**Weldable coaxial high-voltage vacuum feedthrough, MHV, with isolated shield**

**Who needs it**
- Builders of detectors, ion lenses and bias electrodes. They bring one shielded high-voltage line through a chamber wall. If the cable's shield touches the chamber, earth loops spoil their signals.

**What it must do**
- Carry 5 kV DC and 3 A, the plug's rating. Users plug in only with the supply off.
- Hold the shield off the chamber at 400 V.
- Give the shield a terminal in vacuum: a round land at least 3 mm long for a clamped wire, at least 5 mm above the flange weld.
- Leak less than 1e-10 mbar l/s of helium; chambers reach 1e-10 mbar.
- Survive -120 to 400 °C, unplugged.
- Measure 50 mm or less overall.

**Loads**
- 100 N sideways by hand at the jack's mouth.
- 100 N pull on the cable.
- 27 N along the contact, its rated retention.

**What it must fit**
- MHV plug to MIL-STD-348: barrel 9.60 to 9.70 mm; contact bore 8.10 to 8.15 mm, with a stop 8.4 mm deep; two studs 1.91 to 2.06 mm thick, spanning 10.97 to 11.07 mm, 4.2 mm from the mouth. The plug's pin is 1.32 to 1.37 mm and must be held with at least 0.5 N. Its insulation has a 4.83 mm bore.
- Flange: 24.75 mm counterbore, entered from the vacuum side, with a 0.5 mm weld lip. The ledge at its foot is cut to our drawing.
- In vacuum: 2.4 mm push-on contact, needing 6 mm of free pin.

**Business**
- 1,000 a year.
- Works cost under €120; tooling under €8,000.

**Who makes it**
- A vacuum-component firm with CNC lathes and mills, wire erosion, presses, TIG and laser welding, furnaces and a clean room. Suppliers offer castings, mouldings, drawn and etched metal, technical ceramics, glass seals, springs, grinding and plating.

**Design reasoning**

Heights are in mm from the jack's mouth, which faces the air.

## Three conductors, two insulating walls

**1. What the brief amounts to.** Pin, shield and chamber are three separate conductors, so the vacuum wall needs two insulators: one for 5 kV and one for 400 V. I design the second for 500 V and rate the whole from -150 to 450 °C, to cover overshoot. The worst mechanical case is a hand on the mouth: 100 N with a lever of about 33 mm to the farthest joint.

**2. Alumina, not glass.** A glass seal would need fewer steps. But glass that matches a sealing alloy begins to relax near 435 °C, too close to a 400 °C bake. Elastomers fail on both heat and leakage. I take alumina, metallised and brazed with silver-copper.

**3. Kovar next to every ceramic.** Stainless grows about 9.5 ppm/K more than alumina. On a 19 mm seat heated by 800 K that is 9.5e-6 × 19 × 800 = 0.14 mm, or 0.07 mm a side, and the filler bridges about 0.06. Kovar grows nearly with the ceramic. It always sits outside, so that it shrinks on, with walls near 0.4 mm that can follow. It comes from heats certified stable in the cold.

**4. The isolator goes round the jack, not behind it.** The isolator is 21 mm long, and the jack unit reaches 34.3 mm to its shield's lip. End to end they make 55 mm, over the 50 mm limit. Nested, the whole is 42.9 mm long.

**5. Two units, welded together.** One furnace run for everything would save a weld, but one bad seal would then scrap both ceramics. I braze and leak-test the jack and the isolator separately, then fuse two thin lips. This serves the cost aim.

## The jack and its 5 kV insulator

**6. Shell.** The 304L shell has a 9.65 barrel, an 8.13 contact bore and a stop at 8.4. The bore tapers from 8.38 to close the plug's outer contact. The studs are 1.95 thick and span 11.02. They sit in blind seats, so the contact bore stays smooth. A 50 N share of the cable pull at a stud's tip gives 50 × 1.11 / 0.73 = 76 MPa at its foot.

**7. Main insulator.** A 4.4 nose enters the plug's 4.83 insulation and lengthens the surface path in air to about 17.7 mm. On the vacuum side a 7.7 mm tail gives about 9.9 mm. The 2.9 bore is metallised and tied to the pin, so the air round the pin carries no field.

**8. Shield sleeve.** Its 10.8 bore stands 2.5 mm from the 5.8 cap on the pin: 5 kV / 2.5 mm = 2 kV/mm on average in vacuum. The stainless shell ends 2.5 mm short of the ceramic's ledge, so its shrinkage does not act directly at the seal.

## One pin from plug to vacuum

**9. Stainless, slit into two fingers.** A beryllium-copper socket is springier, but the brazing furnace and the bake would both spoil its temper. So the pin is 304 throughout and the fingers must work annealed. They are 11.4 mm long and closed to 1.23 ± 0.01 mm. Each then bends 0.04 to 0.075 mm and presses with about 1.3 to 2.4 N. At most that is 2.4 × 11.4 × 0.53 / 0.087 = 167 MPa, against a yield of about 205. Fingers of 8 mm would see about twice that and stay bent.

**10. A neck behind the socket.** Over about 9 mm the pin is turned to 1.4, so the socket follows a rocking plug by roughly 0.2 mm for 1 N. At 3 A the neck carries 3 / 1.54 = 1.9 A/mm².

**11. Pin cap.** This is the only vacuum-tight braze on stainless. The cap's tip is 0.3 mm thick and stands on a free hub, so it can follow the pin as it shrinks.

## Keeping the shield off the flange

**12. Outer insulator.** Its length lifts the shield's terminal clear of the flange. A 12.8 guide inside it centres the shell's 12.6 collar. The body's hole is 13.5, a gap of 0.45 mm; with the collar against the guide and tolerances at their worst, about 0.25 mm remains.

**13. Weld ring.** It caps the ceramic, carries the sleeve's weld and serves as the shield's terminal: a 17.2 land, 3.4 mm long. Its wall thins from 1 mm to about 0.6 mm beside the seal.

**14. Body.** A thin flared cup. Its 24.7 band is the 0.5 mm weld lip, and its cone rests on the flange's ledge. The weld edge lies 6.4 mm beyond the end of the ceramic's seat. A pull on the cable presses ceramic, cup and ledge together.

## How each piece is made at 1,000 a year

- **Body, weld ring, shield sleeve, pin cap:** turned from Kovar bar and nickel-plated, with weld lips left bare. Drawing would save metal, but four sets of dies would strain the €8,000 tooling limit.
- **Jack shell:** turned, with milled stud seats. The contact bore is reamed after the studs are welded.
- **Studs:** turned from wire and ground to the span after welding.
- **Centre pin:** turned from ground wire, drilled, slit by wire erosion and nickel-plated. The slit is cut as a wedge, which closes to an even 0.35 mm.
- **Main insulator:** pressed isostatically, machined green, fired; seats ground and metallised.
- **Outer insulator:** dry-pressed, fired, ground and metallised. The shape has no undercut outside.
- **Bought in:** silver-copper filler rings, wire and bar.

## Brazing and closing

1. Weld the studs into the shell, grind them, ream the bore, and plate the braze land.
2. Stack the jack mouth down: shell, sleeve, main insulator, cap. Each rests on a step of the one below. The pin goes in last, onto a fixture peg that sets its height.
3. Stack the isolator: body, outer insulator, weld ring.
4. The filler rings go in as the pieces are stacked. Hold at 750 °C to relieve the turned Kovar, then braze in vacuum and cool slowly.
5. Leak-test both units.
6. Lower the isolator over the jack onto the sleeve's shoulder. Centre it in a jig and TIG-weld the lips from the vacuum side.
7. Close the fingers on gauge pins.
8. Test leakage, insulation and plug fit; clean, cap and bag.

## Check against the brief

| Target | Verdict |
|---|---|
| MHV sizes | Met as drawn: barrel 9.65 (9.60 to 9.70), bore 8.13 (8.10 to 8.15), stop 8.4 deep, studs 1.95 (1.91 to 2.06) spanning 11.02 (10.97 to 11.07), 4.2 from the mouth; the span has only 0.05 to spare either way, so it is gauged on every jack |
| Grip on the plug's pin, 0.5 N | To be tested; about 2 × 1.3 × 0.3 = 0.8 N |
| 5 kV | To be tested; discharge would most likely start in the thin air film between nose and plug, whose field must be worked out before release |
| 3 A | To be tested at the socket's contact; the pin itself has about 11 milliohms, so 0.1 W |
| Shield at 400 V | To be tested; 0.25 mm of air at the worst |
| Shield terminal | Met: 3.4 mm long for 3, 6.35 mm above the weld for 5 |
| Leakage | To be tested on every unit |
| -120 to 400 °C | Materials suit it; cycling to be tested |
| 50 mm overall | Met: 42.9 mm |
| 100 N sideways | To be tested; 3,330 N·mm / 50.6 mm³ = 66 MPa in the sleeve's lip, but the ceramic seals need proof, first by a stress calculation |
| 100 N cable pull | To be tested at the stud welds, once the bending of the thin wall behind them is worked out |
| 27 N on the contact | To be tested; 27 / 1.54 = 18 MPa in the neck, about 3 MPa in the braze |
| Flange | Sizes met: 24.7 in 24.75, lip 0.5; the ledge isn't in the model yet and needs its drawing |
| Free vacuum pin | Met: 7.0 mm for 6, including the 1.2 mm round tip |
| Cost and tooling | Not costed; turning and separately tested units serve them, but €120 and €8,000 have yet to be checked against quotes |

**Trade-offs I accept, and points still open**
- The annealed fingers are close to yielding at about 3 N each, of which the grip alone takes up to 2.4 N, an estimate to be tested. Open: the stress with a rocking plug's force added; if it passes yield, the neck must be thinner, as longer fingers would lose grip.
- The barrel's groove leaves a wall of only 0.36 mm, and the stud seats 0.335. Open: whether it bears the cable pull; if not, the seats and groove must be shallower.
- The product cannot be taken apart. A leaking one is cut out or replaced with its flange.
- The impedance is not matched, which DC allows.

design.py (build123d, millimetres) builds the pieces and their assembly, and ends with product, the parts list, where each made piece names the folder of its shop programs. Its other words: joins: how the copies of a body hold; order: each copy with the way it comes from, and how far; stands: false if it is held, hung or bolted down; mounted: what a wall, door or bench holds; set: formed after fitting; part_of: the larger machine; yearly: how many are made in a year; spec: the ratings, loads, sizes and flows of such a product; tolerances: datums, sizes and fits that matter, by piece.

FILE: design.py
"""Weldable MHV coaxial vacuum feedthrough with a floating shield: 5 kV DC, 3 A.

Two brazed units, welded together: the jack insulates the pin from the shield, the isolator the shield from the wall.
"""
from build123d import *


TOOL_R = 0.2  # in turned and ground inside corners; the metal's square ones are drawn sharp

# Brazed and welded joints; plays are cold, on the diameter
PLAY = 0.05  # for the silver-copper filler, where both pieces grow nearly alike
OUTER_PLAY = 0.03  # Kovar round the outer insulator: opens by 0.03 in the furnace
SHELL_PLAY = 0.02  # stainless round Kovar: opens by 0.07 in the furnace
PIN_PLAY = 0.07  # Kovar round stainless: closes by 0.015 in the furnace
METALLISING = 0.025  # Mo-Mn and nickel on the ceramics' seal bands
LEAD_IN = 0.3  # chamfers that lead one piece into the next
BREAK = 0.15  # ceramic edges, and edges that sit in a turned corner
WALL = 0.4  # Kovar, thin enough to follow the ceramic; always outside it, so that it shrinks on
LIP = 0.5  # lips that are fused edge to edge

# Jack shell: MHV jack face to MIL-STD-348, heights from the mouth
BARREL_D, BARREL_L, RIM_R = 9.65, 11.2, 0.25
ENTRY_D, ENTRY_CHAMFER = 8.38, 0.22
ENTRY_L, TAPER_TO = 1.5, 3
CONTACT_D, REFERENCE_Z = 8.13, 8.4  # bore and stop for the plug's outer contact
THROAT_D = 7.3  # takes the plug's insulation
COLLAR_D = 12.6
SHELL_L, SHELL_SEAT_D, SHELL_SEAT_L = 17, 11.6, 3
GROOVE_R, GROOVE_DEPTH = 1.5, 0.4
STUD_D, STUD_Z, STUD_SPAN, STUD_ANGLE = 1.95, 4.2, 11.02, -45
STUD_SEAT_D, STUD_SEAT_X = 2, 4.4  # blind, so that the bore stays smooth
STUD_L = STUD_SPAN / 2 - STUD_SEAT_X

# Body: a thin flared cup whose band is the lip that is welded to the flange; heights from its front face
BODY_Z, BODY_L, BODY_BORE = 13.25, 9.7, 13.5
FRONT_D, FRONT_L = 19.8, 3.05
BAND_D, BAND_FROM = 24.7, 5.75
FLOOR, BODY_SEAT_TO, BAND_BORE_FROM = 0.5, 3.3, 6
BODY_SEAT_D, BAND_BORE = FRONT_D - 2 * WALL, BAND_D - 2 * LIP

# Weld ring: caps the outer insulator and is the shield's terminal in vacuum; heights from its skirt's edge
SKIRT_D, SKIRT_L, SKIRT_R = 18.2, 1.8, 0.7
RING_D, RING_L, RING_CHAMFER = 17.2, 6.6, 0.7
SKIRT_DEPTH, RING_BORE, RING_DEPTH = 1.3, 15.2, 5.2
RING_HOLE, RING_LIP_TO = 11.9, 7.5
SKIRT_BORE, RING_LIP_D, RING_END_D = SKIRT_D - 2 * WALL, RING_HOLE + 2 * LIP, RING_D - 2 * RING_CHAMFER

# Outer insulator, heights from its foot
OUTER_D, OUTER_TO = 19.6, 12.85
OUTER_FOOT_L, OUTER_FROM, OUTER_L = 5, 5.3, 14.35
GUIDE_D, GUIDE_FROM, GUIDE_TO = 12.8, 2, 4  # keeps the shell's collar off the earthed body
OUTER_FOOT_D = BODY_SEAT_D - OUTER_PLAY - 2 * METALLISING
OUTER_HEAD_D = SKIRT_BORE - OUTER_PLAY - 2 * METALLISING

# Centre pin: its socket takes the MHV plug's pin of 1.32 to 1.37
PIN_D, PIN_L, PIN_Z, SLIT_W = 2.4, 41.5, 1.4, 0.35
GRIP_D = 1.23  # the mouth, held to +-0.01 by gauge pins: each finger presses with 1.3 to 2.4 N
SOCKET_D, SOCKET_MOUTH_D = 1.5, 1.75  # as drilled
SOCKET_L, FINGER_L = 11.7, 11.4  # long enough to spring back when annealed
NECK_D, NECK_FROM, NECK_TO = 1.4, 23, 32.5  # lets the socket follow a rocking plug, 0.2 for 1 N
FINGER_SET = (SOCKET_D - GRIP_D) / 2

# Shield sleeve, heights from its foot
FOOT_BORE, LEDGE_Z, SHIELD_BORE = 10, 5.5, 10.8
FOOT_L, SHIELD_D = 10, 12.5
FOOT_D, SHIELD_LIP_D = SHELL_SEAT_D - SHELL_PLAY, RING_HOLE - PLAY

# Pin cap: only the hub's thin tip is brazed, and follows the stainless pin in a bake
CAP_BORE, CAP_DEPTH, CAP_TOP, CAP_L = 5, 2, 2.8, 5.8
HUB_D, HUB_TO, HUB_BORE, HUB_DEPTH = 3.6, 4.45, 2.9, 4.3  # stands clear of the pin
TIP_D, TIP_FROM, CAP_HOLE_FROM = 3.1, 4.7, 4.4
CAP_D, CAP_HOLE = CAP_BORE + 2 * WALL, PIN_D + PIN_PLAY

# Main insulator
NOSE_D, NOSE_L = 4.4, 14.4  # enters the 4.83 bore of the MHV plug's insulation
SEAL_D, SEAL_L = SHIELD_BORE - PLAY - 2 * METALLISING, 2.5
TAIL_D, TAIL_L = 6.2, 7.7  # its shoulder carries the cap's ring of filler
CAP_SEAT_D, CAP_SEAT_L = CAP_BORE - PLAY - 2 * METALLISING, 2.4
INSULATOR_BORE = 2.9  # metallised and tied to the pin by the cap, so that the air in it has no field
ROOT_R = 0.3
INSULATOR_L = NOSE_L + SEAL_L + TAIL_L + CAP_SEAT_L

# Heights in the stack: jack down, each piece rests on a step of the one below; the braze fixture sets the pin
SHIELD_Z = SHELL_L - SHELL_SEAT_L
INSULATOR_Z = SHIELD_Z + LEDGE_Z - NOSE_L
CAP_Z = INSULATOR_Z + INSULATOR_L - CAP_DEPTH
OUTER_Z = BODY_Z + FLOOR
RING_Z = OUTER_Z + OUTER_L - SKIRT_DEPTH
SHIELD_LIP_FROM, SHIELD_L = RING_Z + RING_DEPTH - SHIELD_Z, RING_Z + RING_LIP_TO - SHIELD_Z

STANDING = (Align.CENTER, Align.CENTER, Align.MIN)


def half_section(outside, inside):
    """The sketch to revolve: two rows of (diameter, z) corners, each from the air end up."""
    with BuildSketch(Plane.XZ) as sketch:
        Polygon(*[(d / 2, z) for d, z in outside + inside[::-1]], align=None)
    return sketch.sketch


def rims(piece, *corners):
    """The round edges at these (diameter, z) corners."""
    return [edge for edge in piece.edges().filter_by(GeomType.CIRCLE) for d, z in corners
            if abs(edge.radius - d / 2) + abs(edge.arc_center.Z - z) < 0.001]


def make_jack_shell():
    seat_z = SHELL_L - SHELL_SEAT_L
    outside = [(BARREL_D, 0), (BARREL_D, BARREL_L), (COLLAR_D, BARREL_L), (COLLAR_D, SHELL_L)]
    inside = [(ENTRY_D, 0), (ENTRY_D, ENTRY_L), (CONTACT_D, TAPER_TO),
              (CONTACT_D, REFERENCE_Z), (THROAT_D, REFERENCE_Z), (THROAT_D, seat_z),
              (SHELL_SEAT_D, seat_z), (SHELL_SEAT_D, SHELL_L)]
    with BuildPart() as shell:
        revolve(half_section(outside, inside), Axis.Z)
        fillet(rims(shell, outside[0]), RIM_R)
        chamfer(rims(shell, inside[0]), ENTRY_CHAMFER)
        chamfer(rims(shell, (THROAT_D, seat_z)), LEAD_IN)
        chamfer(rims(shell, outside[-1]), BREAK)
        with BuildSketch(Plane.XZ), Locations((BARREL_D / 2 - GROOVE_DEPTH + GROOVE_R, STUD_Z)):
            Circle(GROOVE_R)
        revolve(axis=Axis.Z, mode=Mode.SUBTRACT)
        for side in (1, -1):
            with BuildSketch(Plane.YZ.offset(side * STUD_SEAT_X)), Locations((0, STUD_Z)):
                Circle(STUD_SEAT_D / 2)
            extrude(amount=side * STUD_L, mode=Mode.SUBTRACT)
    return shell.part


def make_bayonet_stud():
    with BuildPart() as stud:
        Cylinder(STUD_D / 2, STUD_L, align=STANDING)
    return stud.part


def make_body():
    """Its cone rests on the ledge of the flange's counterbore, and parts the weld from the braze."""
    outside = [(FRONT_D, 0), (FRONT_D, FRONT_L), (BAND_D, BAND_FROM), (BAND_D, BODY_L)]
    inside = [(BODY_BORE, 0), (BODY_BORE, FLOOR), (BODY_SEAT_D, FLOOR), (BODY_SEAT_D, BODY_SEAT_TO),
              (BAND_BORE, BAND_BORE_FROM), (BAND_BORE, BODY_L)]
    with BuildPart() as body:
        revolve(half_section(outside, inside), Axis.Z)
    return body.part


def make_outer_insulator():
    """Its foot seals in the body and its head in the weld ring, with bare ceramic between."""
    outside = [(OUTER_FOOT_D, 0), (OUTER_FOOT_D, OUTER_FOOT_L), (OUTER_D, OUTER_FROM), (OUTER_D, OUTER_TO),
               (OUTER_HEAD_D, OUTER_TO), (OUTER_HEAD_D, OUTER_L)]
    inside = [(BODY_BORE, 0), (BODY_BORE, GUIDE_FROM - LEAD_IN), (GUIDE_D, GUIDE_FROM), (GUIDE_D, GUIDE_TO),
              (BODY_BORE, GUIDE_TO + LEAD_IN), (BODY_BORE, OUTER_L)]
    with BuildPart() as insulator:
        revolve(half_section(outside, inside), Axis.Z)
        chamfer(rims(insulator, outside[0], (OUTER_D, OUTER_TO), outside[-1], inside[0], inside[-1]), BREAK)
        fillet(rims(insulator, (OUTER_HEAD_D, OUTER_TO)), TOOL_R)
    return insulator.part


def make_weld_ring():
    """The shield sleeve is welded to its standing lip; the return wire is clamped round it."""
    outside = [(SKIRT_D, 0), (SKIRT_D, SKIRT_L), (RING_END_D, SKIRT_L), (RING_D, SKIRT_L + RING_CHAMFER),
               (RING_D, RING_L), (RING_LIP_D, RING_L), (RING_LIP_D, RING_LIP_TO)]
    inside = [(SKIRT_BORE, 0), (SKIRT_BORE, SKIRT_DEPTH), (RING_BORE, SKIRT_DEPTH), (RING_BORE, RING_DEPTH),
              (RING_HOLE, RING_DEPTH), (RING_HOLE, RING_LIP_TO)]
    with BuildPart() as ring:
        revolve(half_section(outside, inside), Axis.Z)
        fillet(rims(ring, (SKIRT_D, SKIRT_L)), SKIRT_R)
        fillet(rims(ring, (RING_END_D, SKIRT_L)), TOOL_R)
        chamfer(rims(ring, (RING_D, RING_L)), RING_CHAMFER)
        chamfer(rims(ring, (RING_HOLE, RING_DEPTH)), BREAK)
    return ring.part


def make_centre_pin(closed=FINGER_SET):
    """Solid through the seal; the air end is drilled and slit in a wedge, which closes to an even slit."""
    with BuildSketch(Plane.YZ) as slit:
        mouth = SLIT_W / 2 + FINGER_SET - closed
        Polygon((-mouth, 0), (mouth, 0), (SLIT_W / 2, FINGER_L), (-SLIT_W / 2, FINGER_L), align=None)
    with BuildPart() as finger:
        with BuildSketch(Plane.XY.offset(FINGER_L)):
            Circle(PIN_D / 2)
            Circle(SOCKET_D / 2, mode=Mode.SUBTRACT)
            Rectangle(2 * PIN_D, PIN_D, align=(Align.CENTER, Align.MIN), mode=Mode.INTERSECT)
        lean = Vector(0, -closed, -FINGER_L)
        extrude(amount=lean.length, dir=lean.normalized())
        extrude(slit.sketch, PIN_D, both=True, mode=Mode.SUBTRACT)
        with Locations((0, -closed, 0)):
            Cone(SOCKET_MOUTH_D / 2, 0, SOCKET_MOUTH_D / 2, align=STANDING, mode=Mode.SUBTRACT)
    with BuildPart() as pin:
        with BuildSketch(Plane.XY.offset(FINGER_L)):
            Circle(PIN_D / 2)
        extrude(amount=PIN_L - PIN_D / 2 - FINGER_L)
        with Locations((0, 0, PIN_L - PIN_D / 2)):
            Sphere(PIN_D / 2, arc_size1=0, align=STANDING)
        with BuildSketch(Plane.XZ), Locations((PIN_D / 2, (NECK_FROM + NECK_TO) / 2)):
            SlotOverall(NECK_TO - NECK_FROM, PIN_D - NECK_D, rotation=90)
        revolve(axis=Axis.Z, mode=Mode.SUBTRACT)
        with Locations((0, 0, FINGER_L)):  # the hole ends in the drill's point, drawn flat
            Cylinder(SOCKET_D / 2, SOCKET_L - FINGER_L, align=STANDING, mode=Mode.SUBTRACT)
        with PolarLocations(0, 2):
            add(finger.part)
    return pin.part


def make_main_insulator():
    seal_to, tail_to = NOSE_L + SEAL_L, INSULATOR_L - CAP_SEAT_L
    outside = [(NOSE_D, 0), (NOSE_D, NOSE_L), (SEAL_D, NOSE_L), (SEAL_D, seal_to), (TAIL_D, seal_to),
               (TAIL_D, tail_to), (CAP_SEAT_D, tail_to), (CAP_SEAT_D, INSULATOR_L)]
    inside = [(INSULATOR_BORE, 0), (INSULATOR_BORE, INSULATOR_L)]
    with BuildPart() as insulator:
        revolve(half_section(outside, inside), Axis.Z)
        chamfer(rims(insulator, outside[0], *outside[2:4], (TAIL_D, tail_to), outside[-1]), BREAK)
        fillet(rims(insulator, (NOSE_D, NOSE_L), (TAIL_D, seal_to)), ROOT_R)
        fillet(rims(insulator, (CAP_SEAT_D, tail_to)), TOOL_R)
    return insulator.part


def make_pin_cap():
    outside = [(CAP_D, 0), (CAP_D, CAP_TOP), (HUB_D, CAP_TOP), (HUB_D, HUB_TO), (TIP_D, TIP_FROM), (TIP_D, CAP_L)]
    inside = [(CAP_BORE, 0), (CAP_BORE, CAP_DEPTH), (HUB_BORE, CAP_DEPTH), (HUB_BORE, HUB_DEPTH),
              (CAP_HOLE, CAP_HOLE_FROM), (CAP_HOLE, CAP_L)]
    with BuildPart() as cap:
        revolve(half_section(outside, inside), Axis.Z)
        fillet(rims(cap, *outside[1:3]), WALL)  # live edges are round
    return cap.part


def make_shield_sleeve():
    """Carries the shield from the shell to the weld ring, which seats on its shoulder."""
    outside = [(FOOT_D, 0), (FOOT_D, FOOT_L), (SHIELD_D, FOOT_L + (SHIELD_D - FOOT_D) / 2),
               (SHIELD_D, SHIELD_LIP_FROM), (SHIELD_LIP_D, SHIELD_LIP_FROM), (SHIELD_LIP_D, SHIELD_L)]
    inside = [(FOOT_BORE, 0), (FOOT_BORE, LEDGE_Z), (SHIELD_BORE, LEDGE_Z), (SHIELD_BORE, SHIELD_L)]
    with BuildPart() as sleeve:
        revolve(half_section(outside, inside), Axis.Z)
        chamfer(rims(sleeve, outside[0]), BREAK)
    return sleeve.part


def held(*rounds, planes=()):
    """A piece's tolerances, from (diameter, z, ISO band) for each round face that fits; the first is the datum.
    Planes are (diameter, z, plus or minus)."""
    features = [{"at": [0, d / 2, z], "size": band, "ra": 0.8} for d, z, band in rounds]
    features += [{"at": [0, d / 2, z], "place": band} for d, z, band in planes]
    return {"general": "ISO 2768-fH", "datums": [features[0]["at"]], "features": features}


if __name__ == "__main__":
    bayonet = Rot(0, 0, STUD_ANGLE)
    stud_place = Location((STUD_SEAT_X, 0, STUD_Z), (0, 90, 0))
    stud = make_bayonet_stud()
    assembly = Compound(children=[
        Location((0, 0, BODY_Z)) * make_body(),  # Body-1
        Location((0, 0, OUTER_Z)) * make_outer_insulator(),  # Outer insulator-1
        Location((0, 0, RING_Z)) * make_weld_ring(),  # Weld ring-1
        Location((0, 0, SHIELD_Z)) * make_shield_sleeve(),  # Shield sleeve-1
        bayonet * make_jack_shell(),  # Jack shell-1
        *[bayonet * Rot(0, 0, side) * stud_place * stud for side in (0, 180)],  # Bayonet stud
        Location((0, 0, INSULATOR_Z)) * make_main_insulator(),  # Main insulator-1
        Location((0, 0, CAP_Z)) * make_pin_cap(),  # Pin cap-1
        Location((0, 0, PIN_Z)) * bayonet * make_centre_pin(),  # Centre pin-1
    ])

STAINLESS = {"material": "stainless steel 304L", "finish": "stainless steel"}  # braze lands are nickelled
KOVAR = {"material": "nickel alloy Kovar", "finish": "nickel"}  # from heats certified stable to -196 C
ALUMINA = {"material": "ceramic Al2O3", "finish": "white ceramic"}  # seal bands are metallised
UP, DOWN = [0, 0, 1], [0, 0, -1]
STUD_WAY = Vector(1, 0, 0).rotate(Axis.Z, STUD_ANGLE)

product = {
    "name": "MHV coaxial vacuum feedthrough",
    "yearly": 1000,
    "pieces": {
        "Body": {"folder": "body", **KOVAR},
        "Weld ring": {"folder": "weld_ring", **KOVAR},
        "Jack shell": {"folder": "jack_shell", **STAINLESS},
        "Bayonet stud": {"folder": "bayonet_stud", **STAINLESS},
        "Centre pin": {"folder": "centre_pin", "material": "stainless steel 304", "finish": "nickel",
                       "set": True},  # the fingers are closed after brazing, to grip the plug; the braze holds the pin
        "Main insulator": {"folder": "main_insulator", **ALUMINA},
        "Outer insulator": {"folder": "outer_insulator", **ALUMINA},
        "Pin cap": {"folder": "pin_cap", **KOVAR},
        "Shield sleeve": {"folder": "shield_sleeve", **KOVAR},
    },
    # Silver-copper eutectic in the vacuum furnace, after a dwell at 750 C that relieves the turned Kovar.
    # Each braze is fed by a ring of filler, which lies where its comment says and is not drawn
    "joins": [
        ["Bayonet stud-1", "Jack shell-1", "weld"],  # by laser round the foot, before the bore is reamed
        ["Bayonet stud-2", "Jack shell-1", "weld"],
        ["Shield sleeve-1", "Jack shell-1", "braze"],  # on the collar's rim; air on both sides
        ["Main insulator-1", "Shield sleeve-1", "braze"],  # on the band's shoulder
        ["Pin cap-1", "Main insulator-1", "braze"],  # on the tail's shoulder, against the cap's edge
        ["Centre pin-1", "Pin cap-1", "braze"],  # on the hub's tip
        ["Outer insulator-1", "Body-1", "braze"],  # in the body's cone
        ["Weld ring-1", "Outer insulator-1", "braze"],  # on the ceramic's end, inside the ring; fills seat and skirt
        ["Shield sleeve-1", "Weld ring-1", "weld"],  # TIG, bare lip to bare lip on the vacuum side, in a centring jig
    ],
    # Each unit is stacked jack down in a graphite fixture, brazed and leak-tested before the two are welded
    "order": [
        {"group": "jack", "steps": [
            {"put": ["Jack shell-1"]},
            {"put": ["Bayonet stud-1"], "from": list(STUD_WAY), "travel": 5},
            {"put": ["Bayonet stud-2"], "from": list(-STUD_WAY), "travel": 5},
            {"put": ["Shield sleeve-1"], "from": UP, "travel": 5},
            {"put": ["Main insulator-1"], "from": UP, "travel": 35},
            {"put": ["Pin cap-1"], "from": UP, "travel": 10},
            {"put": ["Centre pin-1"], "from": UP, "travel": 40},  # onto the fixture's peg, by its socket's floor
        ]},
        {"group": "isolator", "steps": [
            {"put": ["Body-1"]},
            {"put": ["Outer insulator-1"], "from": UP, "travel": 15},
            {"put": ["Weld ring-1"], "from": UP, "travel": 5},
        ]},
        {"put": ["@jack"]},
        {"put": ["@isolator"], "from": UP, "travel": 35},
    ],
    # The jack's standard sizes, the weld lips, the seats that set the braze gaps, and the collar's gap to earth
    "tolerances": {
        "Jack shell": held((BARREL_D, REFERENCE_Z, "js10"), (ENTRY_D, 1, "js11"), (CONTACT_D, REFERENCE_Z - 1, "js9"),
                           (COLLAR_D, SHELL_L - 1, "h9"), (SHELL_SEAT_D, SHELL_L - 1, "H7"),
                           planes=[((CONTACT_D + THROAT_D) / 2, REFERENCE_Z, 0.05)]),
        "Bayonet stud": held((STUD_D, STUD_L / 2, "h9")),
        "Body": held((BODY_SEAT_D, FLOOR + 1, "H7"), (BAND_D, BODY_L - 1, "h9"), (BODY_BORE, FLOOR / 2, "H10")),
        "Outer insulator": held((OUTER_FOOT_D, 1, "h7"), (OUTER_HEAD_D, OUTER_L - 1, "h7"),
                                (GUIDE_D, GUIDE_FROM + 1, "H9")),
        "Weld ring": held((SKIRT_BORE, 1, "H7"), (RING_HOLE, RING_L, "H8"), (RING_D, RING_DEPTH, "h10")),
        "Shield sleeve": held((SHIELD_BORE, LEDGE_Z + 1, "H8"), (FOOT_D, 1, "h7"), (SHIELD_LIP_D, SHIELD_L - 1, "h8")),
        "Main insulator": held((SEAL_D, NOSE_L + 1, "h7"), (CAP_SEAT_D, INSULATOR_L - 1, "h7")),
        "Pin cap": held((CAP_BORE, 1, "H8"), (CAP_HOLE, CAP_L - 1, "H8")),
        "Centre pin": held((PIN_D, NECK_TO + 1, "h9")),
    },
    "stands": False,
    "mounted": ["Body-1"],  # welded into the chamber's flange, which earths it
    "part_of": "vacuum chamber",
    "spec": {
        "mates": [["Jack shell-1", "MHV jack", [0, 0, 0], DOWN],
                  ["Body-1", f"weld lip {BAND_D}", [0, 0, BODY_Z + BODY_L], UP],
                  ["Centre pin-1", f"contact pin {PIN_D}", [0, 0, PIN_Z + PIN_L], UP],
                  ["Weld ring-1", f"shield clamp {RING_D}", [0, 0, RING_Z + RING_L], UP]],
        "vacuum": ["Body-1", "Outer insulator-1", "Weld ring-1", "Shield sleeve-1",
                   "Main insulator-1", "Pin cap-1", "Centre pin-1"],
        # The air's 1 bar stands across the seal and nothing flows; temperatures are without the plug
        "mbar": 1e-10, "bar": 1, "bake_c": 450, "range_c": [-150, 450], "celsius": [-150, 450],
        "volts": 5000, "amps": 3,  # DC, pin to shield; the cable's braid earths the shield, 500 V at most to the body
        "size": [BAND_D, BAND_D, PIN_Z + PIN_L], "grams": 27,
        "loads": [{"on": "Centre pin-1", "newtons": 27, "way": UP},  # the contact's rated retention
                  {"on": "Jack shell-1", "newtons": 100, "way": [1, 0, 0], "at": [-BARREL_D / 2, 0, 1]},  # a hand
                  {"on": "Bayonet stud-1", "newtons": 50, "way": DOWN},  # a pull on the cable
                  {"on": "Bayonet stud-2", "newtons": 50, "way": DOWN}],
    },
}
